**Background**

A warehouse operator moves palletised goods between floor stores and racking. It cannot fill its driver posts and wants a driverless pallet stacker forklift that finds its own way by laser. The operator runs the trucks itself, and its own mechanics repair them.

**Goals**

- Lift 1,400 kg at a 600 mm load centre by 3,000 mm, in no more than 35 s.
- Travel at 4.5 km/h or more with the rated load.
- Work an eight-hour shift on one charge: 80 lifts of the rated load, half to full height and half to 500 mm at most, and 3 km of travel.
- Last 200,000 lifts of the rated load.
- Let one mechanic change the battery without a crane.
- Cost no more than €30,000 to produce, at 150 trucks a year.

**Constraints**

- Pallets are 800 x 1,200 mm, entered from the short side. Their two openings are 100 mm high and 227 mm wide, on either side of a 145 mm middle block, and have no boards across the floor.
- With the forks down, the truck stays within 2,300 mm long, 900 mm wide and 2,400 mm high. It turns within a radius of 1,800 mm.
- It weighs no more than 1,300 kg with its battery, because some stores are on mezzanines.
- It works in dry, heated halls on concrete. Where it stacks, the floor may slope by 2%, and a load may sit 100 mm off centre.
- Trolleys may knock the guards of its sensors with 500 N.
- It charges from the site's 24 V chargers, which have DIN 43589 connectors for 320 A.
- It must meet ISO 3691-4 for driverless trucks.

The designer's answer:

**What the load does to the truck**

The load weighs 1,400 × 9.81 = 13.7 kN. With fork centres 380 mm apart and the load 100 mm off centre, one fork takes 13.7 × (0.5 + 100/380) = 10.5 kN. Positions below run from the middle of the carriage plate, so the load centre is at 620 mm.

**Standing under a 100 mm pallet opening**

1. **Support legs lie under the forks.** A counterbalanced truck has about 1,150 mm of body behind its forks. With the load 700 mm ahead of its front wheels and its own centre 600 mm behind them, it needs 1,400 × 700/600 = 1,630 kg just to balance. The limit is 1,300 kg. Legs outside an 800 mm pallet would exceed 900 mm in width. The load rollers' bogies pivot at 720 mm, so the load's centre stays inside the wheelbase.

2. **The heights add up to 88 mm.** This is 25 mm of ground clearance, a 55 mm leg, a 2 mm gap and the fork's 6 mm top.

3. **Each leg is solid S355 plate.** A welded box would be lighter, but its long seams would lie in the stressed edges. With the load off centre, one bogie takes about 11.5 kN. At the 104 mm wide root that gives 11,500 × 750/(104 × 55²/6) = 164 MPa. At full lift the lean adds to this, up to both bogies' 2,540 × 9.81 − 8,600 = 16.3 kN on one, or 233 MPa. The plate yields at 335 MPa; fatigue at the root's welds has still to be worked out.

4. **The forks are folded 6 mm S355 with 20 mm bars inside.** The bars rise to the fork's top at the heel and are welded to the 40 mm carriage plate, so the pull passes through solid steel.

**Reaching 3 m from under 2.4 m**

5. **The mast has two stages.** In a single stage the carriage's upper rollers would need rails to 425 + 3,000 = 3,425 mm. Two stages close to 2,020 mm. A third would add rails for height that nobody needs.

6. **The stages overlap by 300 mm between rollers at full lift.** About the mast's middle line, a centred load and the carriage give 13.7 × 0.72 + 1.4 × 0.3 = 10.3 kN m, or 10.3/0.3/2 = 17 kN per roller. With the load 100 mm off centre, the nearer top roller takes (9.9 × (0.5 + 100/544) + 0.2)/0.3 = 23 kN, for which its rating must be checked. The top rollers run on bars of 450 HB wear plate.

7. **Two 40 mm cylinders and 2:1 chains lift the forks.**
   - The force is ((1,400 + 140) × 2 + 165) × 9.81 = 31.8 kN. Over 2,513 mm² that is 12.7 MPa, and the relief valve opens at 15 MPa.
   - One central cylinder of this bore would need 25 MPa. A larger one would take the room of the height encoder.
   - The pump's 8.5 l/min raises the mast at about 55 mm/s and the forks at 110 mm/s.
   - Each chain carries 7.5 kN and breaks at 49 kN.
   - A burst valve sits in each cylinder's port.

**One wheel that drives and steers**

8. **A single 230 x 75 mm polyurethane wheel does both,** between two sprung castors. Two driven wheels would double the motors, gears and drivers, against the cost aim.

| Axis | Needs | Has |
|---|---|---|
| Traction | On the 2% slope, 2,540 kg × 9.81 × (0.02 + 0.02) × 0.115 m = 115 N m | 4.8 × 25.87 × 0.93 = 115 N m, 290 at peak |
| Steering at standstill | 8,600 N × 0.6 × 0.019 m = 98 N m | 250 N m, 500 at peak |

   The motor's 3,000 rpm gives 5.0 km/h. Half the traction need is an assumed rolling resistance, so the motor's heating on the slope is to be tested. Its 16 N m brake holds 414 N m at the wheel. A crossed roller bearing with a static rating of 173 kN carries the steering unit.

9. **The castors are preloaded to about 1,000 N each.** A softer spring would leave the drive wheel more grip but let a raised load lean further. Eight 1 mm shims lie over each castor. One comes out per side for every millimetre of tyre wear.

**A shift's energy, and getting it out**

10. **The battery is lead-acid, 24 V 250 Ah.** Lifting takes 1,272 s × 170 A = 60 Ah, travel 0.6 h × 110 A = 66 Ah and the controls about 32 Ah. That is 158 Ah of some 200 usable. Lithium would be lighter but works against the cost aim.

11. **It leaves sideways on four rollers.** It weighs 212 kg, so lifting it out at the top would need a crane.

**Seeing and stopping**

12. **The navigation lidar stands on the control box.** Its lens is at 2,131 mm, above the lowered mast.

13. **A safety scanner guards the nose.** Its guard is screwed to steel posts through spacers, so a knock bypasses the plastic hood. The stop circuit drops two contactors in series and takes the torque off both drivers.

14. **A transponder reader under the deck recognises the fenced zones.** No safety scanner looks past the forks, and the navigation lidar is not safety-rated. So the safety controller bars forks-first travel until the reader finds a transponder in a zone's floor, 50 mm below it. Each one frees 1 m, which travel either way uses up, so a missed one stops the truck. A pallet on the forks reaches 1.52 m ahead of the reader. With that metre and 0.1 m for the reader's reach, the transponders must lie at least 2.7 m, and the longest stop, inside the gates.

**Cables and hoses**

- Leads to the steering unit are torsion cables with slack loops.
- The fork sensors' cable runs over a pulley on the inner mast, and a spring keeps it taut.
- The near hose passes over the battery doorway. Both hoses drop beside the cylinders.

**Making 150 a year**

- Frame, carriage, forks and box: laser- or flame-cut plate, folded where needed and welded. This needs no moulds or dies, and changes are cheap.
- Mast rails: sawn from rolled channel.
- Hood, lid and side panels: vacuum-formed ABS. Injection tools of this size would not pay back. The shapes need draft and round edges.
- Skirt and gear housing: sand-cast ductile iron, each round one core.
- Stubs, axles and sheaves: turned. Gears: hobbed; those of 16MnCr5 are case-hardened.
- Bought: bevel gear set, motors, brake, hydraulic pack, cylinders, chains, guide rollers, castors, battery, drivers and sensors.

**Assembly and service**

1. Weld the legs to their tie, then build the chassis and outer mast on them. Weld the inner mast, carriage and box, then coat.
2. Fit bogies, battery rollers, castors, transponder reader and cylinders.
3. Lower the inner mast with its carriage. Fit the top rollers while it still hangs, then the rods and chains.
4. Screw the plate with the power electrics to the bulkhead. Build the drive unit on its plate and slide it in from the nose. Add the hydraulic pack.
5. Fit skirt, the hood's shelf, mast guard, duct and control box.
6. Roll in the battery, then fit door, hood, scanner, panels and lid.

For service, the side panels come off with two screws each. The drive wheel has five.

**Check against the brief**

- 1,400 kg at 600 mm: to be tested. The lift has pressure in reserve.
- 3,000 mm lift: met, two strokes of 1,500 mm.
- Lifting time: met, 27 s.
- Speed: met, 5.0 km/h, and 4.7 km/h once the tyre has worn by 8 mm.
- One shift per charge: to be tested.
- 200,000 lifts: to be tested. The fork heels are estimated at 400,000 if their weld toes are dressed.
- Battery change: met, after twelve screws and with a roller table 91 mm high.
- Pallet: met, 560 mm over the forks and 88 mm high.
- Size: met, 2,035 x 807 x 2,160 mm over screw heads.
- Turning radius: met, about 1,590 mm.
- Mass: met as modelled. The planning figure is 1,000 kg, but the pieces add up to about 1,140 kg. It is to be weighed. The rolling supports and the scanner's new mount come on top and may add 160 kg at most.
- 2% slope and 100 mm offset: missed at full lift if both act toward the same side. It is estimated to tip at 3.7%, or at 180 mm, and 2/3.7 + 100/180 = 1.1. Each alone is to be tested on a tilt table, and stacking at full height needs a centred load or a level floor. To end that, rolling supports beside the mast must widen the stance at high lift, since the pallet's openings leave the legs no room. They must be tested with slope and offset together before release. The forks lean about 1 mm per millimetre of offset, because the track is narrow. At 100 mm this stays open too: the supports must reduce it enough to stack safely.
- Dry, heated halls on concrete: to be tested there, on polyurethane treads.
- 500 N knock: to be tested.
- Charger: met, with the DIN 43589 connector.
- ISO 3691-4: missed at the nose, the rest to be tested. The scanner's beam runs about 0.5 m up and passes over a person lying on the floor. Before release it must come down below 200 mm, which changes the skirt's casting and takes the guard off its posts, so the guard needs a new steel mount. Forks first, no safety scanner covers the way ahead, so pick-up and set-down places must be fenced zones whose gates stop the truck. The operator must still be asked for these. Elsewhere the safety controller bars forks-first travel, by what the transponder reader finds in the floor. This bar, and the reader's range under a steel deck, are to be tested before release.
- €30,000: not costed. Bought parts, material and hours must be added up before release. Cut plate, formed covers, one drive wheel and lead-acid cells serve it.

Two trade-offs remain. Near the castors' stops the empty truck's drive wheel keeps only an estimated 2.8 kN, so grip falls on uneven floors. This wheel also does all the braking, so before release the scanner's field is set from the longest stop measured on such floors, empty and with the rated load. The pump runs only at standstill, which spares the supply but costs time.

The model doesn't have two changes yet: it still shows the scanner at its present height with its guard on posts, and it lacks the rolling supports.

design.py (build123d, millimetres) builds the pieces and their assembly, and ends with product, the parts list, where each made piece names the folder of its shop programs. Its other words: bodies: what moves as one, the first standing still; joins: how the copies of a body hold; joints: a tree, each at 0 in the pose drawn; couples: gears, screws, belts and cables; rolls: how it runs on the floor; springs: their two ends; cables: drawn only; order: each copy with the way it comes from, and how far; show: about six seconds of the product at work; along: threaded on before the wire is fixed; carries: the load of its use; yearly: how many are made in a year; spec: the ratings, loads, sizes and flows of such a product; drives: what moves each axis; tools: tool points with their payload; unit: two parts of one bought reducer or screw. Part 1 of 6:

FILE: design.py
"""Laser-guided pallet stacker, 1400 kg at 600 mm, 3000 mm lift. x runs from the nose to the fork tips; x = 0 is the middle of the carriage plate."""

import functools
import math

from build123d import *


# ---- Forks and carriage
FORK_LENGTH, FORK_WIDTH, FORK_DEPTH, FORK_TOP, FORK_Y = 1150, 180, 60, 88, 190
FORK_T, FORK_BEND, FORK_TAPER_X, FORK_TIP_HALF, FORK_TIP_DEPTH = 6, 8, 1010, 28, 42
FORK_NICK, FORK_LAP = 0.5, 3.2  # where the tapered flange meets the straight one
HEEL_WINDOWS = [(140, 250, -62, -32), (140, 250, 32, 62)]
ROLLER_WINDOWS, ROLLER_WINDOW_HALF = (48, 126), 52  # one over each load roller, which rises into it as the bogie rocks
FORK_BAR_LENGTH, FORK_BAR_HEIGHT = 565, 44  # stiffeners inside the flanges
BAR_HEEL_FLAT, BAR_HEEL_END, BAR_HEEL_LAND, BAR_BEVEL = 40, 70, 2, 30  # at its heel a bar rises to the fork's top, between two bevels
TIP_SENSOR_X, TIP_SENSOR_PITCH = 1110, 26
CARRIAGE_T, CARRIAGE_HALF, CARRIAGE_BOTTOM, CARRIAGE_TOP, CARRIAGE_SHOULDER = 40, 390, 28, 560, 480
CARRIAGE_BACK, HEEL_X = -CARRIAGE_T / 2, CARRIAGE_T / 2
CARRIAGE_WINDOWS = [(-150, 150, 240, 510), (205, 350, 200, 470), (-350, -205, 200, 470)]
PALLET_SWITCH_Y, PALLET_SWITCH_Z, PALLET_SWITCH_PITCH, PALLET_SWITCH_SIZE = -370, 125, 46, (30, 34, 23)
LEAD_D, LEAD_WAY_D, CONDUIT_D, CONDUIT_WALL, CONDUIT_X = 3.5, 4.5, 8, 2, (80, 1000)  # the tip sensors' leads
LEAD_SLEEVE, LEAD_SLEEVE_OUT = (3.6, 4.4, 100), 2  # lines each lead's way through the carriage plate and the heel
HEAVY, MEDIUM, LIGHT = 20, 12, 8  # plate thicknesses
EDGE_BREAK, CORNER_BREAK = 0.4, 2  # the chamfer on cut edges that a hand meets, and the radius at the mouths of the carriage's notches

# ---- Mast
LIFT_STROKE = 1500
MAST_X, RAIL_DEPTH, RAIL_WALL, RAIL_GAP = -100, 60, 14, 3
OUTER_WIDTH, OUTER_Y, OUTER_TOP = 130, 312, 1975
INNER_WIDTH, INNER_BOTTOM, INNER_TOP = 112, 92, 1980
INNER_Y = OUTER_Y - RAIL_DEPTH - RAIL_GAP
CHEEK_Y, CHEEK_TOP = INNER_Y - RAIL_DEPTH - RAIL_GAP, 470
MAST_FRONT, MAST_BACK = MAST_X - OUTER_WIDTH / 2, MAST_X + OUTER_WIDTH / 2
ROLLER_Z, FOOT_ROLLER_Z, ROLLER_WIDTH, ROLLER_PLAY = (147, 425), 135, 36, 0.5  # the carriage's rollers and those at the inner mast's foot
TOP_ROLLER_Z, TOP_ROLLER_D, TOP_ROLLER_WIDTH = 1935, 80.5, 28  # 300 mm over the foot rollers at full lift
TOP_FLANGE_D, TOP_FLANGE, TOP_FLANGE_HALF, THRUST_FLAT, ROOT_RELIEF = 102, 11, 38, 42.5, 2  # the top stub's flange and its flats
TOP_ROLLER_X, TOP_SCREW_X, TOP_SCREW_PITCH = MAST_BACK - RAIL_WALL - THRUST_FLAT, -120, 36
RUNNING_BAR, RUNNING_BAR_Z, WEAR_PLUG, WEAR_PLUG_Y = (15, 35), 205, (16, 25), 268
RUNNING_BAR_X = TOP_ROLLER_X - (TOP_ROLLER_D + ROLLER_PLAY + RUNNING_BAR[0]) / 2
GUSSET_X, GUSSET_SIZE = MAST_X + INNER_WIDTH / 2 + RAIL_GAP, (60, 160)
STUB_D, STUB_COLLAR_D, STUB_COLLAR, STUB_SPIGOT_D, STUB_SPIGOT, STUB_LENGTH = 35, 43, 4, 40, RAIL_WALL, 45
PAD_D, PAD_PEG_D, PAD_PEG, PAD_PLAY, SHIM = 32, 12, 8, 0.2, 0.5  # shims set the side pads and the taper bearings
PAD_T = RAIL_DEPTH - RAIL_WALL + RAIL_GAP - STUB_LENGTH - SHIM - PAD_PLAY
TIE_Z, TIE_HEIGHT, INNER_TIE_Z, HEAD_T = (810, 1435, 1765), 70, (110, 175), 40
CYLINDER_X, CYLINDER_Y, CYLINDER_D, CYLINDER_TOP, ROD_D, COLLAR_Z, PORT_Z = -72, 343, 56, 1940, 32, 1880, 135
COLLAR_SCREW_X, COLLAR_FOOT, ROD_SINK_D = (-122, -138), 16, 27
CHAIN_Y, CHAIN_R, CHAIN_HEIGHT, SHEAVE_Z, SHEAVE_D = 125, 47.5, 15, 1918, 105
LUG_LENGTH, LUG_WIDTH, CARRIAGE_LUG_Z, ANCHOR_BLOCK = 50, 36, 200, OUTER_WIDTH - 2 * CHAIN_R
BLOCK_WIDTH, BLOCK_HEIGHT, HOOK_REACH, HOOK_HEIGHT, BLOCK_SCREWS = 64, 70, 10, 15, [(-22, 32), (22, 32)]  # the blocks of the chains' fixed ends
TAKE_UP, ANCHOR_TAIL, ANCHOR_HEAD, ANCHOR_NUT, LOCK_NUT, CHAIN_PITCH, CHAIN_PIN = 60, 30, 35, 14.8, 8, 15.875, (6, 28)  # 3 % of a chain's length can be taken up at the carriage
CLEVIS_WIDTH, STOP_PIN, E_CLIP = 24, (4, 24), (5, 11, 0.7)  # a cross pin keeps each anchor's nut from running off
HANGER_Y = CHAIN_Y - ROLLER_WIDTH / 2 - STUB_COLLAR
PULLEY_Z, PULLEY_WIDTH, PULLEY_BORE, PULLEY_D, PULLEY_TREAD, PULLEY_RIM, KEEPER_GAP = 1862, 20, 12, 2 * CHAIN_R + 20, 2 * CHAIN_R - 7, 5, 1.5
SENSOR_CABLE_D, SENSOR_CLIP_Z, CLIP_POST = 6, 1750, 12
TENSIONER_Z, TENSIONER_D, TENSIONER_WIRE, TENSIONER_LENGTH, TENSIONER_TURNS, EYE_SAG, SPRING_STUD, SPRING_HOLE = 120, 12, 1.4, 165, 77, 0.2, 10, 2.5  # the spring that keeps the sensor cable taut
ENCODER_X, ENCODER_PITCH, ENCODER_LEAD, JUNCTION_Y, JUNCTION_Z, JUNCTION_PITCH = -95, 96, (110, 102), -68, 150, 64
GUARD_T, GUARD_SCREW_Y, GUARD_TOP, GUARD_STEP_Z, GUARD_HALF = 4, 170, 1955, 1640, (345, 308)
GUARD_EDGE_SCREWS = [(RAIL_WALL / 2 - OUTER_Y, z) for z in (1130, 1365, 1600)]
TIE_FRONT, PULLEY_Y = MAST_FRONT - MEDIUM, HANGER_Y - HEAVY - 0.5 - PULLEY_WIDTH / 2
ANCHOR_Z, SENSOR_CABLE_Z = TIE_Z[2] - TIE_HEIGHT / 2 - HOOK_HEIGHT, 1712

# ---- Chassis
BODY_HALF, CLEARANCE, WHEELBASE = 400, 30, 1305
LEG_WIDTH, LEG_HEIGHT, LEG_END, LEG_Z, LEG_END_Z = 120, 55, 596, 25, 24
LEG_TIE_X = (-175, -55)
LEG_TAIL, LEG_WAIST, LEG_LEDGE, LEG_ROOT_R, LEG_WINDOW = 36, 16, 8, 35, [(400, 28, 16), (560, 38, 20)]
BOGIE_X, BOGIE_PITCH, BOGIE_HALF, LOAD_ROLLER_D, LOAD_ROLLER_WIDTH, PIN_D, LOAD_BEARING = 720, 110, 46, 80, 70, 20, (20, 47, 14)
LEG_CHEEK_Y, LEG_CHEEK_END, AXLE_Z, SPRING_PIN = BOGIE_HALF + 1, 860, LOAD_ROLLER_D / 2, (6, 50)
AXLE_PLAY, AXLE_PIN, BEARING_PRESS = 0.03, (4, 40), 0.01
FLOOR_Z = LEG_Z + LEG_HEIGHT
DECK_Z = FLOOR_Z + LIGHT
BULKHEAD_X, BULKHEAD_TOP, WALL_Y, SIDE_T = -415, 830, 375, 6
HOSE_D, HOSE_LOW_Z, HOSE_Z, HOSE_HOLE, HARNESS_Y, HARNESS_Z, HARNESS_HOLE = 12, 395, 741, 30, (190, 290), 765, 50
# The battery rolls out at the near side, poles first, with its leads and its half of the connector lying on the cells
DOORWAY = [(-407, 84, 4), (-186, 84, 4), (-186, 730, 4), (-220, 730, 20), (-254, 804, 20), (-407, 839, 10)]
DOOR, DOOR_STOP_X = (-446, -143, 180, 745), (-392, -204)
RISER_CLIP, LINTEL_CLIPS = (-433, 640), [(95, 14), (195, 14)]  # hold the near hose beside and over the doorway
CLIP_SCREWS, CLIP_WALL = [(45, 748), (45, 720)], 1.2  # grip the two cables that hang outside
DOOR_SCREWS = [(x, z) for x in (-432, -157) for z in (215, 385, 555, 725)]
HOSE_X, SPANNER_WINDOW = -124, (-160, -102, 120, 200)  # the hoses drop beside the cylinders; their nuts are reached behind the side panels
SIDE_STRIP, STRIP_SCREWS = (-96, -50, 62, 762), [(-66, 74), (-66, 725)]
BAY_T, BAY_LENGTH, BAY_Y, BAY_SCREW_Y, BAY_SCREW_X = 10, 220, 360, 298, (-80, 0, 80)
CASTOR_Y, CASTOR_HEIGHT, CASTOR_D, CASTOR_TRAIL, CASTOR_HOLES = 270, 170, 125, 35, (80, 105)
BAY_X = BULKHEAD_X - BAY_LENGTH / 2
CASTOR_X = BAY_X - CASTOR_HOLES[0] / 2  # nearly abreast of the drive wheel, so that a ramp's crest takes little of the castors' travel
CASTOR_ARM, CASTOR_AXLE_D, CASTOR_SPRING, CASTOR_SEAT_Z, CASTOR_PLATE = 50, 15, (20, 40, 65), -132, (-54, 54, -67, 67)
CASTOR_BUMP, CASTOR_DROOP = 4, 2  # degrees of the rocker
CASTOR_SHIM, CASTOR_SHIMS = 1, 8  # one comes out on each side for every millimetre that the drive tyre wears
BAY_Z = CASTOR_HEIGHT + CASTOR_SHIMS * CASTOR_SHIM
SKIRT_SEAT_Z, SKIRT_SCREWS = 262, [(-690, 332), (-735, 295)]

# ---- Drive unit, about the steering axis
STEER_X, WHEEL_D, WHEEL_WIDTH, WHEEL_PCD = BOGIE_X - WHEELBASE, 230, 75, 76
WHEEL_Z = WHEEL_D / 2
SPUR_MODULE, MOTOR_TEETH, SPUR_TEETH, BEVEL_RATIO = 1.5, 23, 85, 7
STEER_MODULE, RING_TEETH, STEER_TEETH, BACKLASH = 3, 108, 18, 0.15
LAYSHAFT_Y, SERVO_Y = SPUR_MODULE * (MOTOR_TEETH + SPUR_TEETH) / 2, -STEER_MODULE * (RING_TEETH + STEER_TEETH) / 2
DRUM_R, DRUM_ROOM_R, DRUM_Y0, DRUM_Y1, DRUM_FLOOR, BOSS_R, BOSS_Y, NECK_HALF = 92, 76, 45, 117, 55, 48, 10, 54
COVER_SPIGOT_D, COVER_PCD, COVER_T, INNER_BEARING_Y, OUTER_BEARING_Y, FLANGE_Y = 156, 170, 10, 27, 92, -6
PAN_Z, PAN_FLOOR_Z, RING_Z, RING_FACE, SLEW_Z, MOTOR_Z = 240, 258, 286, 25, 314, 318
LAY_SHOULDER_Z, SPUR_Z, SPUR_FACE, PINION_FACE, STEER_PINION_Z, STEER_PINION_FACE = 191, 263, 18, 20, 284, 30
SPUR_HUB, SPUR_HUB_D, LAY_NUT, NUT_RECESS = 21, 32, (32, 6), (44, 2)
GEAR_ROOM_R, PINION_ROOM_R, PAN_END_Y = 68, 46, -76  # the pinion's room takes up the warm oil below the breather
DRAIN_AT, LEVEL_AT, BREATHER_AT, OIL_WAYS, OIL_WAY_D = (-64, 0), (-10, 272), (12, 277), [(-24, 100), (24, 100)], 8
NECK_SCREWS = [(x, LAYSHAFT_Y + y) for x in (-40, 40) for y in (-21, 21)]
PAN_SCREWS = [(s * x, y) for s in (-1, 1) for x, y in ((32, -62), (104, 62), (58, 137))]
DOWELS, NECK_DOWELS, DOWEL_D, DOWEL_LENGTH, DOWEL_HOLE = [(-82, 25), (82, 25)], [(-42, LAYSHAFT_Y), (42, LAYSHAFT_Y)], 8, 24, 8.02
DOWEL_DEPTH = DOWEL_LENGTH / 2 + 1
SLEW_BORE, SLEW_OD, SLEW_WIDTH, SLEW_PITCH, SLEW_INNER_PCD, SLEW_OUTER_PCD, SLEW_LAND_D = 160, 295, 35, 227.5, 184, 270, 210
SLEW_SEAT_D, SLEW_SEAT, SLEW_RELIEF_D, MOTOR_WAY_D, STOP_WAY_D, STEER_STOP = SLEW_OD + 0.05, 3, 244, 164, 208, 95
DRIVE_PLATE_Z = SLEW_Z + SLEW_WIDTH - SLEW_SEAT
DRIVE_PLATE_TOP = DRIVE_PLATE_Z + HEAVY
MOTOR_D, MOTOR_LENGTH, MOTOR_PCD, MOTOR_PILOT_D, MOTOR_SHAFT_D = 150, 230, 115, 95, 14  # IEC B14 face C140
BRAKE_D, BRAKE_LENGTH, BRAKE_PCD, SERVO_NOSE_D, SERVO_HOLES = 128, 48, 112, 70, 70
HOME_AT, HOME_TARGET, HOME_GAP, PACK_AT, PACK_PITCH, POST_SCREW_X = (110, -110), (108, -108), 1.5, (40, 229), 164, -122

# ---- Covers
PANEL_Y, PANEL_WALL, PANEL_EDGE, FORM_DRAFT = 382, 3, 11, 3
PANEL_BACK, NOTCH_Z, NOTCH_HALF, NOTCH_DEPTH = -98, (215, 425, 635), 14, 6  # three finger notches in the panel's back edge
PANEL_NOTCHES = [(PANEL_BACK - NOTCH_DEPTH * (abs(k) == 1), z + k * NOTCH_HALF, 16) for z in NOTCH_Z for k in (-2, -1, 1, 2)]
PANEL_OUTLINE = [(PANEL_BACK, 60, 16), *PANEL_NOTCHES, (PANEL_BACK, 777, 16), (-612, 896, 115), (-634, 322, 45), (-672, 288, 16), (-596, 30, 16), (-380, 36, 400)]
PANEL_SCREWS, GROOVE_X, GROOVE_Z, GROOVE_R, GROOVE_DEPTH = [(-130, 95), (-130, 745)], -368, (225, 705), 22, 3.5
LID_FRONT, LID_RIM_Z, LID_SLOPE, LID_LENGTH, LID_HALF, LID_HEIGHT, LID_WALL, LID_EDGE = -462, 861.5, 13, 270, 387, 42, 4, 14
PANEL_MAGNETS, PANEL_COLLAR_D = [(-435, 150), (-435, 780)], 9
LID_SCREW, LID_SCREW_HOLE, LID_CABLES, LID_GROMMET_D = (34, 16), 8.5, (232, -45), 25
LID_TRAY, LID_TRAY_DEPTH = (40, 190, -210, 210, 30), 6
HOOD_BACK, HOOD_BOTTOM, HOOD_TOP, HOOD_HALF, HOOD_SLOPE, HOOD_WALL, HOOD_ROOT_X = -464, 292, 905, 381, 6, 3, -738
FIELD_ROWS, FIELD_END, FIELD_DEPTH = 20, 31, 3  # the sunk field of the nose, under the brow
HOOD_FACE_X = HOOD_ROOT_X + FIELD_DEPTH
BAND_ROWS, BAND_START, BAND_DEPTH = 15, 9, 3  # the stepped band that follows each side panel's edge and runs out on the ledge
HOOD_SCREW_X, HOOD_SCREW_Y, ISOLATOR_X, KEY_Z = -570, 320, -560, 790
HOOD_SCREWS = [(HOOD_SCREW_X, -HOOD_SCREW_Y), (HOOD_SCREW_X, HOOD_SCREW_Y), (-486, HOOD_SCREW_Y)]
LEDGE_SCREW_X, LEDGE_LEAN, LEDGE_TAB_HALF = -768, (4.8, 1.2), 10  # a screw in the ledge on each side of the scanner; there the ledge falls so many degrees toward the nose and the middle
DISH_DEPTH, DISH_R, DISH_FLOOR, DISH_ENDS = 4, 155, (-10, 35), (-90, 62)  # the hollow for the hand round the isolator's knob
BLANK_OUTLINE, BLANK_SCREWS = [(45, -82, 40), (85, -40, 40), (85, 26, 12)], [(u, v) for u in (-66, 66) for v in (-28, 4)]
# The hood's styling cage. A row is its share of the half width, then x and z of the lip and the ledge's root, x of the waist, and x and z of the brow and the shoulder.
HOOD_ROWS = [
    (0.00, (-832, 372), (HOOD_ROOT_X, 378), -754, (-779, 845), (-715, 874)),
    (0.20, (-831, 372), (HOOD_ROOT_X, 378), -754, (-779, 845), (-715, 874)),
    (0.40, (-827, 373), (HOOD_ROOT_X, 379), -754, (-779, 845), (-715, 873)),
    (0.60, (-820, 376), (HOOD_ROOT_X, 392), -750, (-768, 825), (-708, 866)),
    (0.77, (-806, 378), (-720, 400), -726, (-732, 800), (-686, 856)),
    (0.90, (-783, 372), (-690, 400), -690, (-688, 785), (-662, 847)),
    (0.98, (-738, 360), (-664, 385), -657, (-653, 785), (-642, 843)),
]
SKIRT_WALL, SKIRT_TOP, SKIRT_WIDEST, SKIRT_BOW, SEAM = 8, 290, 245, 16, ((-597, 30), (-675, 290))
SKIRT_ROWS = [(30, -772, 390, 120), (85, -795, 395, 127), (140, -817, 398, 133), (195, -838, 399, 138), (SKIRT_WIDEST, -852, 400, 140)]  # z, nose, half width, corner
SHOULDER_ROWS = [SKIRT_ROWS[-1], (263, -849, 398, 138), (278, -843, 393, 133), (SKIRT_TOP, -832, 383, 123)]
TONGUE_ROWS = [(SKIRT_WIDEST + 2, -849, 125, 130), (290, -848, 100, 66), (340, -847, 86, 22), (392, -846, 80, 4)]  # z, nose, half width, flare
TONGUE_BACK = -835
ROOT_HALF, ROOT_FLARE, ROOT_DEPTH, ROOT_R = 96, 50, 30, 6  # the hollow behind the tongue's root, which keeps the wall even

# ---- Scanner guard
THIN, SHEET = 3, 2
SCANNER_X, SCANNER_Z, SCANNER_BACK, SCANNER_BODY, SCANNER_HEIGHT = -797, 401, -748, 88, 146
SHIELD_NOSE, SHIELD_HALF, SHIELD_CHAMFER, WING_Y, WING_SCREW_Y, WING_SCREW_Z, SCANNER_CABLE_Z = -862, 59, 28, 128, 105, (420, 455), 432
SHIELD_LEDGE, WING_X, WING_SPACER, WING_HOLE, SCANNER_CABLE_HOLE = 4, HOOD_FACE_X - 0.5, (6.4, 12, 4), 12.5, 20
SCANNER_SCREW_Y, VISOR_SCREW_Z, SHIELD_SCREWS = 28, 470, [(x, SCANNER_Z + 10) for x in (-784, -756)]
WING_SCREWS, VISOR_SCREWS = [(y, z) for y in (-WING_SCREW_Y, WING_SCREW_Y) for z in WING_SCREW_Z], [(-SCANNER_SCREW_Y, VISOR_SCREW_Z), (SCANNER_SCREW_Y, VISOR_SCREW_Z)]

# ---- Control box, about the middle of its lower back edge
BOX_STANDOFF, BACK_T, CLINCH_HOLE = 10, 4, 5.4
BOX_X, BOX_Z, BOX_DEPTH, BOX_HALF, BOX_HEIGHT, BOX_CORNER = TIE_FRONT - BOX_STANDOFF, 1357, 355, 270, 450, 80
BOX_FLAT, BOX_SLOPE, BOX_SCREW_Y, BOX_LIP, LIP_SCREW_X, LIP_SCREW_Y = 140, 40, 230, 32, -21, (-180, 0, 180)
PEDESTAL_X, PEDESTAL_D, PEDESTAL_HEIGHT, LIDAR_PCD, LIDAR_WAIST_Z, LIDAR_HEIGHT, TOWER_X = -277, 150, 190, 80, 86, 155, -160
PANEL_HOLE = 22.3  # IEC 60947-5-1, 22 mm operators
DISPLAY_AT, DISPLAY_SIZE, DISPLAY_CUTOUT, DISPLAY_HOLES = (70, 320), (180, 96), (146, 76), (164, 60)
BUTTON_Y, LIT_BUTTON_Z, BLACK_BUTTON_Z = (-60, -102, -144), 362, 305
BEACON_AT, STOP_AT, AERIAL_AT, HARNESS_AT, GLAND_AT = (-108, 333), (-108, 62), (-165, 425), (-20, 143), (-50, -243)
SOUNDER_AT = (-190, 235)  # on the far side
HOLDER_X, HOLDER_SCREW_Z, PENDANT_WIDTH, PENDANT_DEPTH, PENDANT_Z, BEND_GUARD = -24, (11, 24), 70, 52, (-45, 68), 220
BEND_GUARD_D, PENDANT_COLLAR_D, PENDANT_COLLAR = 16, 22, 20
CORD_D, COIL_D, COIL_TURNS, COIL_BEND, COIL_TOP = 5, 20, 66, 70, 1020  # the pendant's coiled lead holds 3.1 m of cord
SLEEVE_D, SLEEVE_TOP = 14, 1215  # on the cable that hangs from the box
PENDANT_X, PENDANT_Y = HOLDER_X - 4, -BOX_HALF - THIN - 6 - PENDANT_WIDTH / 2
HATCH_SIZE, HATCH_MIDDLE, WINDOW_V = (470, 226), 135, 58
HATCH_SCREWS = [(u, v) for u in (-130, 130) for v in (-96, 96)]
DUCT_SIZE, DUCT_Y, DUCT_Z, DUCT_TAB_Z = 40, 300, (775, 1560), (895, 1082, 1269)
COMPUTER_AT, COMPUTER_HOLES, RAIL_Z, DIN_LENGTH = (105, 275), (190, 110), 150, 380
BOARD_AT, BOARD_SIZE, BOARD_HOLES, BOARD_T, BOARD_STANDOFF = (-115, 310), (130, 90), (120, 80), 1.6, 10

# ---- Power electrics and battery
SINK_T, SINK_Y, SINK_Z = 8, (-350, 130), (420, 770)
SINK_SCREWS = [(y, z) for y in (-335, 115) for z in (435, 755)]
DRIVER_AT, SERVO_DRIVER_AT, CONTACTORS, FUSE_AT = (-10, 680), (-250, 670), [(20, 490), (-110, 490)], (-265, 490)
DRIVER_HOLES, SERVO_DRIVER_PITCH, CONTACTOR_PITCH, FUSE_PITCH = (164, 124), 136, 84, 130
PLUG_AT, PLUG_PITCH, HUB_AT, HUB_PITCH = (30, 785), 40, (290, 660), 104
PLUG_SIZE, PLUG_STROKE, PLUG_FOOT = (150, 90, 52), 70, 4  # each half of a DIN 43589 320 A connector
SHELF_T, SHELF_HALF, SHELF_SCREW_Y, SHELF_SCREW_Z, HOOD_POST, ISOLATOR_PITCH = 6, 340, (-320, -100, 100), 812, 45, 96
ISOLATOR_STROKE, PLUNGER_D, ISOLATOR_HOLE = 8, 14, 16
BATTERY_X, BATTERY_SIZE = -300, (212, 624, 627)  # DIN 43535 tray, 24 V 2 PzS 250
BATTERY_POLES = [(BATTERY_SIZE[0] / 4, y) for y in (-235, -175)]
BATTERY_Z, BATTERY_STOP_Z, BATTERY_BACK = DECK_Z + 3, 680, BATTERY_X + BATTERY_SIZE[0] / 2 + 1
BED_Y, BED_ROLLER_D, BED_AXLE_D, BED_X = (-279, -93, 93, 279), 40, 12, (BULKHEAD_X + LIGHT, -195)  # the battery's roller bed
BED_Z, BED_HALF = BATTERY_Z - BED_ROLLER_D / 2, (BED_X[1] - BED_X[0]) / 2 - LIGHT
ZONE_X, ZONE_SIZE, ZONE_PITCH, ZONE_LEAD = -300, (100, 90, 30), 120, (-184, 118)  # the transponder reader under the deck, and its lead's way up

X, Y, Z = Vector(1, 0, 0), Vector(0, 1, 0), Vector(0, 0, 1)
SIDES = (-1, 1)
CUT = Mode.SUBTRACT
CLEAR = {3: 3.4, 4: 4.5, 5: 5.5, 6: 6.6, 8: 9, 10: 11, 12: 13.5, 16: 17.5}
PITCH = {3: 0.5, 4: 0.7, 5: 0.8, 6: 1, 8: 1.25, 10: 1.5, 12: 1.75, 16: 2, 20: 1.5, 22: 1.5}
CIRCLIP = {14: (13.4, 1), 20: (19, 1.2), 25: (23.9, 1.2), 35: (33, 1.5)}  # DIN 471: groove diameter, thickness
BORE_CLIP_GROOVE, BORE_CLIP_T, BORE_CLIP_SLOT = 49.5, 1.75, 1.85  # DIN 472, for a 47 mm bore
KEY = {14: (5, 5, 3), 20: (6, 6, 3.5), 32: (10, 8, 5)}  # DIN 6885: width, height, depth in the shaft


def sin(angle):
    return math.sin(math.radians(angle))


def cos(angle):
    return math.cos(math.radians(angle))


def tan(angle):
    return math.tan(math.radians(angle))


def circle_of(pcd, count, start=0):
    return [(pcd / 2 * cos(start + 360 * k / count), pcd / 2 * sin(start + 360 * k / count)) for k in range(count)]


def four(sizes, middle=(0, 0)):
    return [(middle[0] + a * sizes[0] / 2, middle[1] + b * sizes[1] / 2) for a in SIDES for b in SIDES]


def at(point, z=Z, x=None):
    """A place whose z axis points along z."""
    z = Vector(z)
    return Location(Plane(origin=point, z_dir=z, x_dir=x or (Y if abs(z.X) > 0.9 else X)))


def side_view(y):
    """Sketch x and z, extrude toward -y."""
    return Plane.XZ.offset(-y)


def front_view(x):
    """Sketch y and z, extrude toward +x."""
    return Plane.YZ.offset(x)


def outline(corners):
    """A face through the corners (u, v) or (u, v, radius)."""
    points, runs = [Vector(c[0], c[1]) for c in corners], []
    for k, corner in enumerate(corners):
        here, radius = points[k], corner[2] if len(corner) > 2 else 0
        back, on = (points[k - 1] - here).normalized(), (points[(k + 1) % len(points)] - here).normalized()
        half = back.get_angle(on) / 2
        reach = radius / tan(half)
        runs.append((here + back * reach, here + (back + on).normalized() * (radius / sin(half) - radius), here + on * reach) if radius else (here,))
    edges = []
    for run, following in zip(runs, runs[1:] + runs[:1]):
        if len(run) == 3:
            edges.append(Edge.make_three_point_arc(*run))
        if (run[-1] - following[0]).length > 1e-6:
            edges.append(Edge.make_line(run[-1], following[0]))
    face = Face(Wire(edges))
    return face if face.normal_at().Z > 0 else -face


def rectangle(u0, u1, v0, v1, radius=0):
    return [(u0, v0, radius), (u1, v0, radius), (u1, v1, radius), (u0, v1, radius)]


def both_halves(corners):
    """Corners of an outline that is symmetric about u = 0, from those with u > 0."""
    return [*corners, *((-c[0], *c[1:]) for c in reversed(corners))]


def shifted(corners, by, closed=True):
    """The corners moved to the left of their run (inward, if it runs anticlockwise), their radii following."""
    points, moved = [Vector(c[0], c[1]) for c in corners], []
    for k, corner in enumerate(corners):
        before, after = (points[k] - points[k - 1]).normalized(), (points[(k + 1) % len(points)] - points[k]).normalized()
        if not closed:
            before, after = (after if k == 0 else before), (before if k == len(points) - 1 else after)
        point = points[k] + Z.cross(before + after) * (by / (1 + before.dot(after)))
        radius = corner[2] - math.copysign(1, before.cross(after).Z) * by if len(corner) > 2 and corner[2] else 0
        moved.append((point.X, point.Y, radius))
    return moved


def strip(path, t, bend):
    """The section of a bent sheet: one face follows the path, the metal lies to its left, and bend is the inside radius."""
    middle = [(u, v, bend + t / 2 if 0 < k < len(path) - 1 else 0) for k, (u, v, _) in enumerate(shifted(path, t / 2, False))]
    return shifted(middle, -t / 2, False) + shifted(middle, t / 2, False)[::-1]


def slab(corners, t, plane=Plane.XY, mode=Mode.ADD):
    """Extrudes an outline from a plane."""
    extrude(plane * outline(corners), amount=t, dir=plane.z_dir, mode=mode)


def block(x0, x1, y0, y1, z0, z1, radius=0, mode=Mode.ADD):
    slab(rectangle(x0, x1, y0, y1, radius), z1 - z0, Plane.XY.offset(z0), mode)


def pegs(d, spots, length, plane=Plane.XY, mode=Mode.ADD):
    """Cylinders that stand on a plane; a negative length goes into it."""
    add([Solid.make_cylinder(d / 2, abs(length), Plane(plane.from_local_coords(s), z_dir=plane.z_dir * math.copysign(1, length))) for s in spots], mode=mode)


def holes(d, spots, depth, plane=Plane.XY):
    pegs(d, spots, depth, plane, CUT)


def turned(profile, plane=Plane.XY, mode=Mode.ADD):
    """Revolves corners (diameter, height[, radius]) about the plane's z axis."""
    upright = Plane(plane.origin, x_dir=plane.x_dir, z_dir=-plane.y_dir)
    revolve(upright * outline([(c[0] / 2, *c[1:]) for c in profile]), Axis(plane.origin, plane.z_dir), mode=mode)


def lead_in(d, mouth, length, angle=45):
    """Chamfers a bore that goes into the plane of its mouth."""
    turned([(0, -length), (d, -length), (d + 2 * length * tan(angle), 0), (0, 0)], mouth, CUT)


def flange(a, b, up, t, bend, angle, leg):
    """Folds a flange toward up off the edge a to b of the face on that side. leg: its face, u along the edge and v from the end of the bend."""
    a, b = Vector(a), Vector(b)
    along = (b - a).normalized()
    hinge = Axis(a + up * bend, along)
    revolve(Face(Wire.make_polygon([a, b, b - up * t, a - up * t])), hinge, angle)
    add(Solid.extrude(Plane(a, x_dir=along, z_dir=up) * leg, -up * t).rotate(hinge, angle))


def teeth(module, count):
    """The face of a 20 degree involute gear with a tooth on +x."""
    pitch = module * count / 2
    base, root, tip = pitch * cos(20), pitch - 1.25 * module, pitch + module
    involute = lambda r: math.sqrt((r / base) ** 2 - 1) - math.acos(base / r)
    half = lambda r: math.degrees((math.pi * module / 2 - BACKLASH) / (2 * pitch) + involute(pitch) - involute(max(r, base)))
    spot = lambda r, angle: Vector(r * cos(angle), r * sin(angle))
    start, step, edges = max(base, root), 360 / count, []
    radii = [start + (tip - start) * k / 4 for k in range(5)]
    for k in range(count):
        for way in SIDES:
            edges.append(Edge.make_spline([spot(r, k * step + way * half(r)) for r in radii]))
            if root < base:
                edges.append(Edge.make_line(spot(root, k * step + way * half(root)), spot(base, k * step + way * half(base))))
        edges.append(Edge.make_three_point_arc(*(spot(tip, k * step + way * half(tip)) for way in (-1, 0, 1))))
        edges.append(Edge.make_three_point_arc(spot(root, k * step + half(root)), spot(root, (k + 0.5) * step), spot(root, (k + 1) * step - half(root))))
    return Face(Wire(edges))


def hub_keyway(bore, z0, z1):
    width, height, depth = KEY[bore]
    block(0, bore / 2 + height - depth + 0.3, -width / 2, width / 2, z0, z1, mode=CUT)


def key_seat(d, middle, length):
    """A round-ended seat on the +x side of a shaft along z."""
    width, height, depth = KEY[d]
    slab(rectangle(-width / 2, width / 2, middle - length / 2, middle + length / 2, width / 2), height, front_view(d / 2 - depth), CUT)


def clip_groove(d, z):
    """Profile corners of a DIN 471 groove that starts at z."""
    root, t = CIRCLIP[round(d)]
    return [(d, z), (root, z), (root, z + t + 0.1), (d, z + t + 0.1)]


# ======================================================================== Covers


def hood_top(x):
    return HOOD_TOP + (x - HOOD_BACK) * tan(HOOD_SLOPE)


def hood_cage():
    """Control points of the hood: a side profile for each row, from one flank over the nose to the other."""
    heel = Vector(-400, 0, 230)
    profiles = []
    for share, (lip_x, lip_z), (root_x, root_z), waist_x, (brow_x, brow_z), shoulder in HOOD_ROWS:
        lean = lambda z: (waist_x + (brow_x - waist_x) * (z - 650) / (brow_z - 650), z)
        profiles.append((share, [(lip_x, 215), (lip_x, 275), (lip_x + 1, lip_z - 38), (lip_x + 6, lip_z), ((lip_x + root_x) / 2, (lip_z + root_z) / 2), (root_x, root_z),
                                 (root_x, root_z + 14), (root_x, 435), (root_x, 550), lean(650), lean(brow_z - 95), lean(brow_z - 28), lean(brow_z), shoulder,
                                 *((x, hood_top(x)) for x in (max(shoulder[0] + 30, -650), -595, -520, -440, -380))]))
    edge = profiles[-1][1]
    profiles += [(1, [(heel.X + (x - heel.X) * f, heel.Z + (z - heel.Z) * f) for x, z in edge]) for f in (0.96, 0.9, 0.84)]
    row = lambda share, profile: [Vector(x, share * (HOOD_HALF + (x - HOOD_BACK) * tan(FORM_DRAFT)), z) for x, z in profile]
    return [row(-s, p) for s, p in profiles[:0:-1]] + [row(s, p) for s, p in profiles], heel


def blend(points, steps, slope=False):
    """Even steps along the cubic B-spline of these control points, or its slope there."""
    out = []
    for k in range((len(points) - 3) * steps + 1):
        span = min(k // steps, len(points) - 4)
        t = k / steps - span
        weights = (-(1 - t) ** 2, 3 * t * t - 4 * t, 1 + 2 * t - 3 * t * t, t * t) if slope else ((1 - t) ** 3, 3 * t ** 3 - 6 * t * t + 4, 1 + 3 * t + 3 * t * t - 3 * t ** 3, t ** 3)
        out.append(sum((p * (w / 6) for p, w in zip(points[span:span + 4], weights)), Vector()))
    return out


@functools.cache
def hood_body(wall):
    """The hood's skin, set in by wall, lofted to a solid that runs past its trim lines."""
    cage, heel = hood_cage()
    grid = lambda across, along: [blend(row, 3, along) for row in zip(*(blend(column, 6, across) for column in zip(*cage)))]
    rows, sections = list(zip(grid(False, False), grid(True, False), grid(False, True))), []
    flank = HOOD_HALF + (heel.X - HOOD_BACK) * tan(FORM_DRAFT) - wall / cos(FORM_DRAFT)
    for k, (points, across, along) in enumerate(rows):
        inward, step = [a.cross(b).normalized() for a, b in zip(across, along)], BAND_DEPTH * (min(k, len(rows) - 1 - k) < BAND_ROWS)
        side = Vector(sin(FORM_DRAFT), math.copysign(cos(FORM_DRAFT), len(rows) / 2 - k), 0)
        fades = [min(max((j - BAND_START) / 5, 0), 1) for j in range(len(points))]
        field = [X * FIELD_DEPTH * (abs(k - len(rows) // 2) <= FIELD_ROWS and j <= FIELD_END) for j in range(len(points))]
        points = [p + way * wall + ((way - side * way.dot(side)) * step + sunk) * fade for p, way, sunk, fade in zip(points, inward, field, fades)]
        corner = heel + Y * flank * (2 * k / (len(rows) - 1) - 1)
        sections.append(Wire([Edge.make_spline(points, parameters=list(range(len(points)))), Edge.make_line(points[-1], corner), Edge.make_line(corner, points[0])]))
    return Solid.make_loft(sections)


def on_hood_top(x, y, below=0):
    normal = Vector(-sin(HOOD_SLOPE), 0, cos(HOOD_SLOPE))
    return Plane(Vector(x, y, hood_top(x)) - normal * below, x_dir=Y.cross(normal), z_dir=normal)


def on_hood_brow():
    _, _, _, waist_x, (brow_x, brow_z), _ = HOOD_ROWS[0]
    lean = (brow_x - waist_x) / (brow_z - 650)
    return Plane((waist_x + FIELD_DEPTH + lean * (KEY_Z - 650), 0, KEY_Z), x_dir=-Y, z_dir=(-1, 0, lean))


def ledge_up(side):
    return Vector(-tan(LEDGE_LEAN[0]), -side * tan(LEDGE_LEAN[1]), 1).normalized()


@functools.cache
def on_hood_ledge(side):
    hits = hood_body(0).find_intersection_points(Axis((LEDGE_SCREW_X, side * WING_SCREW_Y, 0), Z))
    return Plane(next(point for point, _ in hits if HOOD_BOTTOM < point.Z < SCANNER_Z), x_dir=Y.cross(ledge_up(side)), z_dir=ledge_up(side))


def dished_hood(wall):
    """The hood's body with the dish in its top, which runs out so gently toward the nose that it draws off the tool."""
    d, top = 2 * (DISH_R + wall), on_hood_top(ISOLATOR_X, 0, DISH_DEPTH - DISH_R)
    front, back = (2 * end - floor for end, floor in zip(DISH_ENDS, DISH_FLOOR))
    with BuildPart() as body:
        add(hood_body(wall))
        turned([(0, front), (d - 4 * DISH_DEPTH, front), *((d, u, DISH_R) for u in DISH_FLOOR), (d - 4 * DISH_DEPTH, back), (0, back)], Plane(top.origin, x_dir=top.z_dir, z_dir=top.x_dir), CUT)
    return body.part


def make_hood():
    with BuildPart() as hood:
        add(dished_hood(0))
        block(-900, HOOD_BACK, -BODY_HALF, BODY_HALF, HOOD_BOTTOM, 1000, mode=Mode.INTERSECT)
        add(dished_hood(HOOD_WALL), mode=CUT)
        with BuildPart(mode=CUT):
            brow, face = on_hood_brow().offset(-6), front_view(HOOD_FACE_X - 3)
            for spot in HOOD_SCREWS:
                pegs(CLEAR[6], [(0, 0)], 10, on_hood_top(*spot, 6))
            for side in SIDES:
                pegs(CLEAR[6], [(0, 0)], 10, on_hood_ledge(side).offset(-6))
            pegs(ISOLATOR_HOLE, [(0, 0)], 10, on_hood_top(ISOLATOR_X, 0, 6 + DISH_DEPTH))
            pegs(PANEL_HOLE, [(0, 0)], 10, brow)
            pegs(CLEAR[4], BLANK_SCREWS, 10, brow)
            pegs(WING_HOLE, WING_SCREWS, 10, face)
            pegs(SCANNER_CABLE_HOLE, [(0, SCANNER_CABLE_Z)], 10, face)
    return hood.part


def make_tiller_blank():
    with BuildPart() as blank:
        slab(both_halves(BLANK_OUTLINE), THIN)
        holes(CLEAR[4], BLANK_SCREWS, THIN)
        holes(PANEL_HOLE, [(0, 0)], THIN)
    return blank.part


def tray(corners, height, edge, wall, below=0):
    """A drafted pan that stands on z = -below with a round top edge, set in by wall."""
    with BuildPart() as pan:
        foot = shifted(corners, wall / cos(FORM_DRAFT) - below * tan(FORM_DRAFT))
        extrude(Plane.XY.offset(-below) * outline(foot), amount=height - wall + below, taper=FORM_DRAFT)
        fillet(pan.faces().sort_by(Axis.Z)[-1].edges(), edge - wall)
    return pan.part


def side_panel_body(wall, below=0):
    depth = BODY_HALF - PANEL_Y
    with BuildPart() as body:
        add(tray(PANEL_OUTLINE, depth, PANEL_EDGE, wall, below))
        r, (z0, z1) = GROOVE_R + wall, GROOVE_Z
        turned([(0, z0 - r), (2 * r, z0 - r, r), (2 * r, z1 + r, r), (0, z1 + r)], Plane((GROOVE_X, 0, depth + GROOVE_R - GROOVE_DEPTH), x_dir=Z, z_dir=Y), CUT)
    return body.part


def make_near_panel():
    with BuildPart() as panel:
        add(side_panel_body(0))
        add(side_panel_body(PANEL_WALL, 1), mode=CUT)
        holes(PANEL_COLLAR_D, PANEL_SCREWS, BODY_HALF - PANEL_Y)
    return panel.part


def make_far_panel():
    return mirror(make_near_panel(), Plane.XZ)


def make_side_strip():
    """Covers the side plate behind the panel, where the body takes its knocks."""
    with BuildPart() as cover:
        slab(rectangle(*SIDE_STRIP, 6), SHEET)
        holes(CLEAR[6], STRIP_SCREWS, SHEET)
    return cover.part


def lid_body(wall, below=0):
    with BuildPart() as body:
        add(tray(rectangle(0, LID_LENGTH, -LID_HALF, LID_HALF, LID_EDGE + 4), LID_HEIGHT, LID_EDGE, wall, below))
        extrude(Plane.XY.offset(LID_HEIGHT - wall) * outline(shifted(rectangle(*LID_TRAY), -wall * tan(22.5))), amount=-LID_TRAY_DEPTH, taper=45, mode=CUT)
    return body.part


LID_NOTCHES = [rectangle(LID_LENGTH - 48, LID_LENGTH + 20, DUCT_Y - 26, DUCT_Y + 26, 8),
               rectangle(LID_CABLES[0] - LID_GROMMET_D / 2, LID_LENGTH + 20, LID_CABLES[1] - LID_GROMMET_D / 2, LID_CABLES[1] + LID_GROMMET_D / 2, LID_GROMMET_D / 2)]


def make_battery_lid():
    """Lies on the side panels. Two thumb screws free it for charging; its notches slip off the duct and the cables' grommet."""
    with BuildPart() as lid:
        add(lid_body(0))
        add(lid_body(LID_WALL, 1), mode=CUT)
        for notch in LID_NOTCHES:
            slab(notch, LID_HEIGHT, mode=CUT)
        holes(LID_SCREW_HOLE, [LID_SCREW], 2 * BODY_HALF, side_view(BODY_HALF))
    return lid.part


def skirt_plan(z, nose, half, corner, back):
    """One level of the skirt: a bowed nose, two corners and straight flanks."""
    return Plane.XY.offset(z) * outline([(back, -half), (back, half), (nose + 2 * SKIRT_BOW, half, corner), (nose - SKIRT_BOW / 4, 0, 1400), (nose + 2 * SKIRT_BOW, -half, corner)])


def tongue_plan(z, nose, half, flare):
    """One level of the tongue that rises under the scanner."""
    back, edge = nose + 60 - (z - SKIRT_WIDEST) / 12, nose + half * tan(2.5)
    return Plane.XY.offset(z) * outline([(back, -half - flare), (back, half + flare), (edge, half, 12), (nose, 0, 1400), (edge, -half, 12)])


def skirt_loft(rows, wall, back):
    return Solid.make_loft([skirt_plan(z, nose + wall, half - wall, corner - wall, back).outer_wire() for z, nose, half, corner in rows])


@functools.cache
def skirt_body():
    with BuildPart() as body:
        add([skirt_loft(rows, 0, SEAM[0][0] + 10) for rows in (SKIRT_ROWS, SHOULDER_ROWS)])
        loft([tongue_plan(*row) for row in TONGUE_ROWS])
    return body.part


@functools.cache
def skirt_room():
    """All that the core takes out of the skirt's body."""
    (low_x, low_z), (high_x, high_z) = SEAM
    z, nose, half, corner = SKIRT_ROWS[0]
    top_z, top_nose, top_half, top_corner = SHOULDER_ROWS[-1]
    with BuildPart() as room:
        add(skirt_loft([(z - 10, nose + 4, half - 1, corner), *SKIRT_ROWS[1:], (top_z + 2, top_nose + 1, top_half - 2, top_corner)], SKIRT_WALL, low_x + 20))
        block(TONGUE_BACK, -700, -170, 170, SKIRT_TOP + 0.5, 400)
        hollow = both_halves([(ROOT_HALF, TONGUE_BACK, ROOT_R), (ROOT_HALF + ROOT_DEPTH * tan(ROOT_FLARE), TONGUE_BACK + ROOT_DEPTH, 0)])
        slab([(x, y, r) for y, x, r in hollow], top_z + 2 - SKIRT_WIDEST, Plane.XY.offset(SKIRT_WIDEST))
        slab([(low_x + 3, low_z - 10), (low_x + 20, low_z - 10), (low_x + 20, high_z + 10), (high_x - 3, high_z + 10)], 2 * BODY_HALF + 20, side_view(BODY_HALF + 10))
        for side in SIDES:
            slab([(-668, side * 420), (-668, side * 322, 12), (-725, side * 272, 12), (-860, side * 272), (-860, side * 420)], 12, Plane.XY.offset(SKIRT_SEAT_Z - 22), CUT)
            pegs(30, [(x, side * y) for x, y in SKIRT_SCREWS], -20, Plane.XY.offset(SKIRT_SEAT_Z), CUT)
    return room.part


def make_skirt():
    with BuildPart() as skirt:
        add(skirt_body())
        add(skirt_room(), mode=CUT)
        holes(10, [(x, side * y) for x, y in SKIRT_SCREWS for side in SIDES], -30, Plane.XY.offset(SKIRT_SEAT_Z))
    return skirt.part


LID = Plane((LID_FRONT, 0, LID_RIM_Z), x_dir=(cos(LID_SLOPE), 0, -sin(LID_SLOPE)), z_dir=(sin(LID_SLOPE), 0, cos(LID_SLOPE)))


def beside_lid(u, height):
    point = LID.from_local_coords((u, 0, height))
    return point.X, point.Z


# ======================================================================== Chassis


def make_leg():
    """Solid plate. A lobe reaches out under the mast's rail, from a wide root whose cut edge is dressed smooth; y = 0 is the fork's middle."""
    w, tail, lobe, start = LEG_WIDTH / 2, LEG_TAIL / 2, OUTER_Y + LEG_LEDGE - FORK_Y, BULKHEAD_X + LIGHT
    front, back, flare, full = MAST_FRONT - 8, MAST_BACK + 5, MAST_FRONT - 95, LEG_TIE_X[0] - 25
    with BuildPart() as leg:
        slab([(start, -tail), (full - 110, -tail, 100), (full, -w, 100), (LEG_END, -w), (LEG_END, w), (back + 160, w, 200), (back, w - LEG_WAIST, LEG_ROOT_R),
              (back, lobe, 6), (front, lobe, 10), (front, w, 20), (flare, tail, 100), (start, tail)], LEG_HEIGHT)
        slab([(x, -y, r) for x, y, r in LEG_WINDOW] + LEG_WINDOW[::-1], LEG_HEIGHT, mode=CUT)
    return leg.part


def make_leg_tie():
    """Joins the legs' roots under the mast and keeps them from twisting against each other under a raised load"""
    y = FORK_Y - LEG_WIDTH / 2
    with BuildPart() as tie:
        block(*LEG_TIE_X, -y, y, 0, LEG_HEIGHT)
    return tie.part


def make_mast_gusset():
    """Spreads the thrust of the rail's rear flange over the leg"""
    (width, height), toe = GUSSET_SIZE, 8
    with BuildPart() as gusset:
        slab([(0, 0), (width, 0), (width, toe), (toe, height), (0, height)], MEDIUM)
    return gusset.part


def make_leg_end():
    with BuildPart() as end:
        slab(rectangle(-LEG_CHEEK_Y - HEAVY, LEG_CHEEK_Y + HEAVY, LEG_END_Z, FLOOR_Z, 2), MEDIUM)
    return end.part


def make_leg_cheek():
    """About the bogie's pivot."""
    x0, x1, low, high = LEG_END + MEDIUM - BOGIE_X, LEG_CHEEK_END - BOGIE_X, LEG_END_Z - AXLE_Z, FLOOR_Z - AXLE_Z
    with BuildPart() as cheek:
        slab([(x0, low), (-50, low, 40), (0, low - 8, 60), (50, low, 40), (x1 - 40, low, 20), (x1, high - 30, 6), (x1, high, 6), (x0, high)], HEAVY)
        holes(PIN_D, [(0, 0)], HEAVY)
        holes(SPRING_PIN[0], [(0, HEAVY / 2)], high - low + 10, side_view(high))
    return cheek.part


def make_bogie_plate():
    with BuildPart() as plate:
        slab(rectangle(-BOGIE_PITCH / 2 - 30, BOGIE_PITCH / 2 + 30, -26, 26, 22), LIGHT)
        holes(PIN_D, [(k * BOGIE_PITCH / 2, 0) for k in (-1, 0, 1)], LIGHT)
        holes(AXLE_PIN[0], [(side * BOGIE_PITCH / 2, LIGHT / 2) for side in SIDES], 60, side_view(30))
    return plate.part


def chamfered_pin(d, half):
    return [(0, -half), (d - 2, -half), (d, 1 - half), (d, half - 1), (d - 2, half), (0, half)]


BOGIE_PIN_PROFILE = chamfered_pin(PIN_D - 0.06, LEG_CHEEK_Y + HEAVY)


def make_bogie_pin():
    with BuildPart() as pin:
        turned(BOGIE_PIN_PROFILE)
        holes(SPRING_PIN[0], [(0, side * (LEG_CHEEK_Y + HEAVY / 2)) for side in SIDES], 2 * PIN_D, side_view(PIN_D))
    return pin.part


ROLLER_AXLE_PROFILE = chamfered_pin(PIN_D - AXLE_PLAY, BOGIE_HALF)


def make_roller_axle():
    """Slides through plates and bearings; a spring pin holds each end."""
    with BuildPart() as axle:
        turned(ROLLER_AXLE_PROFILE)
        holes(AXLE_PIN[0], [(0, side * (BOGIE_HALF - LIGHT / 2)) for side in SIDES], 2 * PIN_D, side_view(PIN_D))
    return axle.part


def make_roller_spacer():
    return sleeve(PIN_D + 0.2, 27, LOAD_ROLLER_WIDTH - 2 * LOAD_BEARING[2])


ENCODER_SCREWS = [(ENCODER_X, side * ENCODER_PITCH / 2) for side in SIDES]
ZONE_SCREWS = [(ZONE_X + side * ZONE_PITCH / 2, 0) for side in SIDES]

def make_deck():
    """The rails pass it and stand on the legs; an ear lies under each cylinder, a tongue under the height encoder."""
    back, way = MAST_BACK - 16, BED_ROLLER_D / 2 + 1
    half = [(BULKHEAD_X + LIGHT, WALL_Y), (back, WALL_Y), (back, OUTER_Y), (MAST_FRONT, OUTER_Y), (MAST_FRONT, 100), (back, 70)]
    with BuildPart() as deck:
        slab(half + [(x, -y) for x, y in half[::-1]], LIGHT)
        for y in BED_Y:
            block(*BED_X, y - way, y + way, 0, LIGHT, mode=CUT)
        holes(6, ENCODER_SCREWS + ZONE_SCREWS, LIGHT)
        holes(12, [ZONE_LEAD], LIGHT)
        holes(CLEAR[10], [(CYLINDER_X, side * CYLINDER_Y) for side in SIDES], LIGHT)
    return deck.part


def make_roller_cradle():
    """Under the deck; a battery roller's axle drops into its slot. About that axle."""
    w, top, r = BED_ROLLER_D / 2 + 9, FLOOR_Z - BED_Z, BED_AXLE_D / 2 + 0.2
    with BuildPart() as cradle:
        slab(both_halves([(w, -18, 8), (w, top), (r, top), (r, -BED_AXLE_D / 2, r)]), LIGHT)
    return cradle.part


SHELF_SCREWS = [(y, SHELF_SCREW_Z) for y in SHELF_SCREW_Y] + [(-SHELF_SCREW_Y[0], SHELF_SCREW_Z)]
PLUG_SCREWS = [(PLUG_AT[0] + s * PLUG_PITCH / 2, PLUG_AT[1]) for s in SIDES]
HUB_SCREWS = [(HUB_AT[0] + s * HUB_PITCH / 2, HUB_AT[1]) for s in SIDES]


HOSE_WAYS, HARNESS_WAYS = [(s * CYLINDER_Y, HOSE_Z) for s in SIDES], [(y, HARNESS_Z) for y in HARNESS_Y]


def make_bulkhead():
    with BuildPart() as wall:
        slab(rectangle(-WALL_Y, WALL_Y, CLEARANCE, BULKHEAD_TOP, 4), LIGHT)
        holes(HOSE_HOLE, HOSE_WAYS[1:], LIGHT)
        holes(HARNESS_HOLE, HARNESS_WAYS, LIGHT)
        holes(8, SINK_SCREWS + SHELF_SCREWS, LIGHT)
        holes(6, PLUG_SCREWS + HUB_SCREWS, LIGHT)
    return wall.part


def make_back_wall():
    with BuildPart() as wall:
        slab(rectangle(-WALL_Y, WALL_Y, DECK_Z, TIE_Z[0] - TIE_HEIGHT / 2), LIGHT)
        holes(HOSE_HOLE, HOSE_WAYS, LIGHT)
        holes(16, [ENCODER_LEAD], LIGHT)
        holes(4, CLIP_SCREWS, LIGHT)
        slab(rectangle(-200, 200, 200, 660, 30), LIGHT, mode=CUT)
    return wall.part


def side_plate():
    """Its back edge folds in round the lift cylinder."""
    bend, front, low, high = 8, BULKHEAD_X - 40, 62, 762
    edge, fold, lobe = MAST_BACK - SIDE_T - bend, WALL_Y - OUTER_Y - bend, LEG_LEDGE + 1
    with BuildPart() as plate:
        slab([(front, low, 10), (edge, low), (edge, high), (-210, 790, 6), (*beside_lid(LID_LENGTH - 22, 23), 6), (*beside_lid(20, 23), 6), beside_lid(20, -6), (front, 845)], SIDE_T)
        flange((edge, low, 0), (edge, high, 0), -Z, SIDE_T, bend, 90, outline([(0, 0), (high - low, 0), (high - low, fold), (FLOOR_Z - low, fold), (FLOOR_Z - low, fold - lobe), (0, fold - lobe)]))
        slab(rectangle(*SPANNER_WINDOW, 12), SIDE_T, mode=CUT)
        holes(6, PANEL_SCREWS + STRIP_SCREWS, SIDE_T)
        holes(5, [beside_lid(*LID_SCREW)], SIDE_T)
    return plate.part


HOSE_CLIP_SCREWS = [RISER_CLIP, *(beside_lid(*spot) for spot in LINTEL_CLIPS)]


def make_near_side_plate():
    with BuildPart() as plate:
        add(side_plate())
        slab(DOORWAY, SIDE_T, mode=CUT)
        holes(6, DOOR_SCREWS, SIDE_T)
        holes(4, HOSE_CLIP_SCREWS, SIDE_T)
    return plate.part


def make_far_side_plate():
    return mirror(side_plate(), Plane.XZ)


def make_battery_door():
    """Its lower edge folds in through the doorway and stops the battery."""
    bend, (x0, x1), low = 8, DOOR_STOP_X, DOOR[2]
    with BuildPart() as door:
        slab(rectangle(*DOOR, 10), SIDE_T)
        flange((x0, low, 0), (x1, low, 0), -Z, SIDE_T, bend, 90, outline(rectangle(0, x1 - x0, 0, WALL_Y + SIDE_T - bend - BATTERY_SIZE[1] / 2 - 1)))
        holes(CLEAR[6], DOOR_SCREWS, SIDE_T)
    return door.part


def make_battery_guide():
    with BuildPart() as guide:
        slab([(-90, 0), (90, 0), (90, 30, 6), (-90, 30, 6)], MEDIUM)
    return guide.part


def make_battery_stop():
    """Keeps the battery's top from tipping toward the mast; its ends lead the tray in."""
    wall = MAST_FRONT - LIGHT
    with BuildPart() as stop:
        slab([(wall, -200), (wall, 90), (BATTERY_BACK + 8, 90), (BATTERY_BACK, 60), (BATTERY_BACK, -170), (BATTERY_BACK + 8, -200)], MEDIUM)
    return stop.part


def make_castor_bracket():
    """A channel: the castor hangs under it, the drive plate lies on it. With three pairs of holes for the castor it serves on either side."""
    with BuildPart() as bracket:
        slab(strip([(CASTOR_Y + CASTOR_PLATE[2], BAY_Z), (BAY_Y, BAY_Z), (BAY_Y, DRIVE_PLATE_Z), (BAY_SCREW_Y - 20, DRIVE_PLATE_Z)], BAY_T, 2 * BAY_T), BAY_LENGTH, front_view(-BAY_LENGTH / 2))
        holes(10, [(k * CASTOR_HOLES[0], CASTOR_Y + side * CASTOR_HOLES[1] / 2) for k in (-1, 0, 1) for side in SIDES], BAY_T, Plane.XY.offset(BAY_Z))
        holes(10, [(x, BAY_SCREW_Y) for x in BAY_SCREW_X], -BAY_T, Plane.XY.offset(DRIVE_PLATE_Z))
    return bracket.part
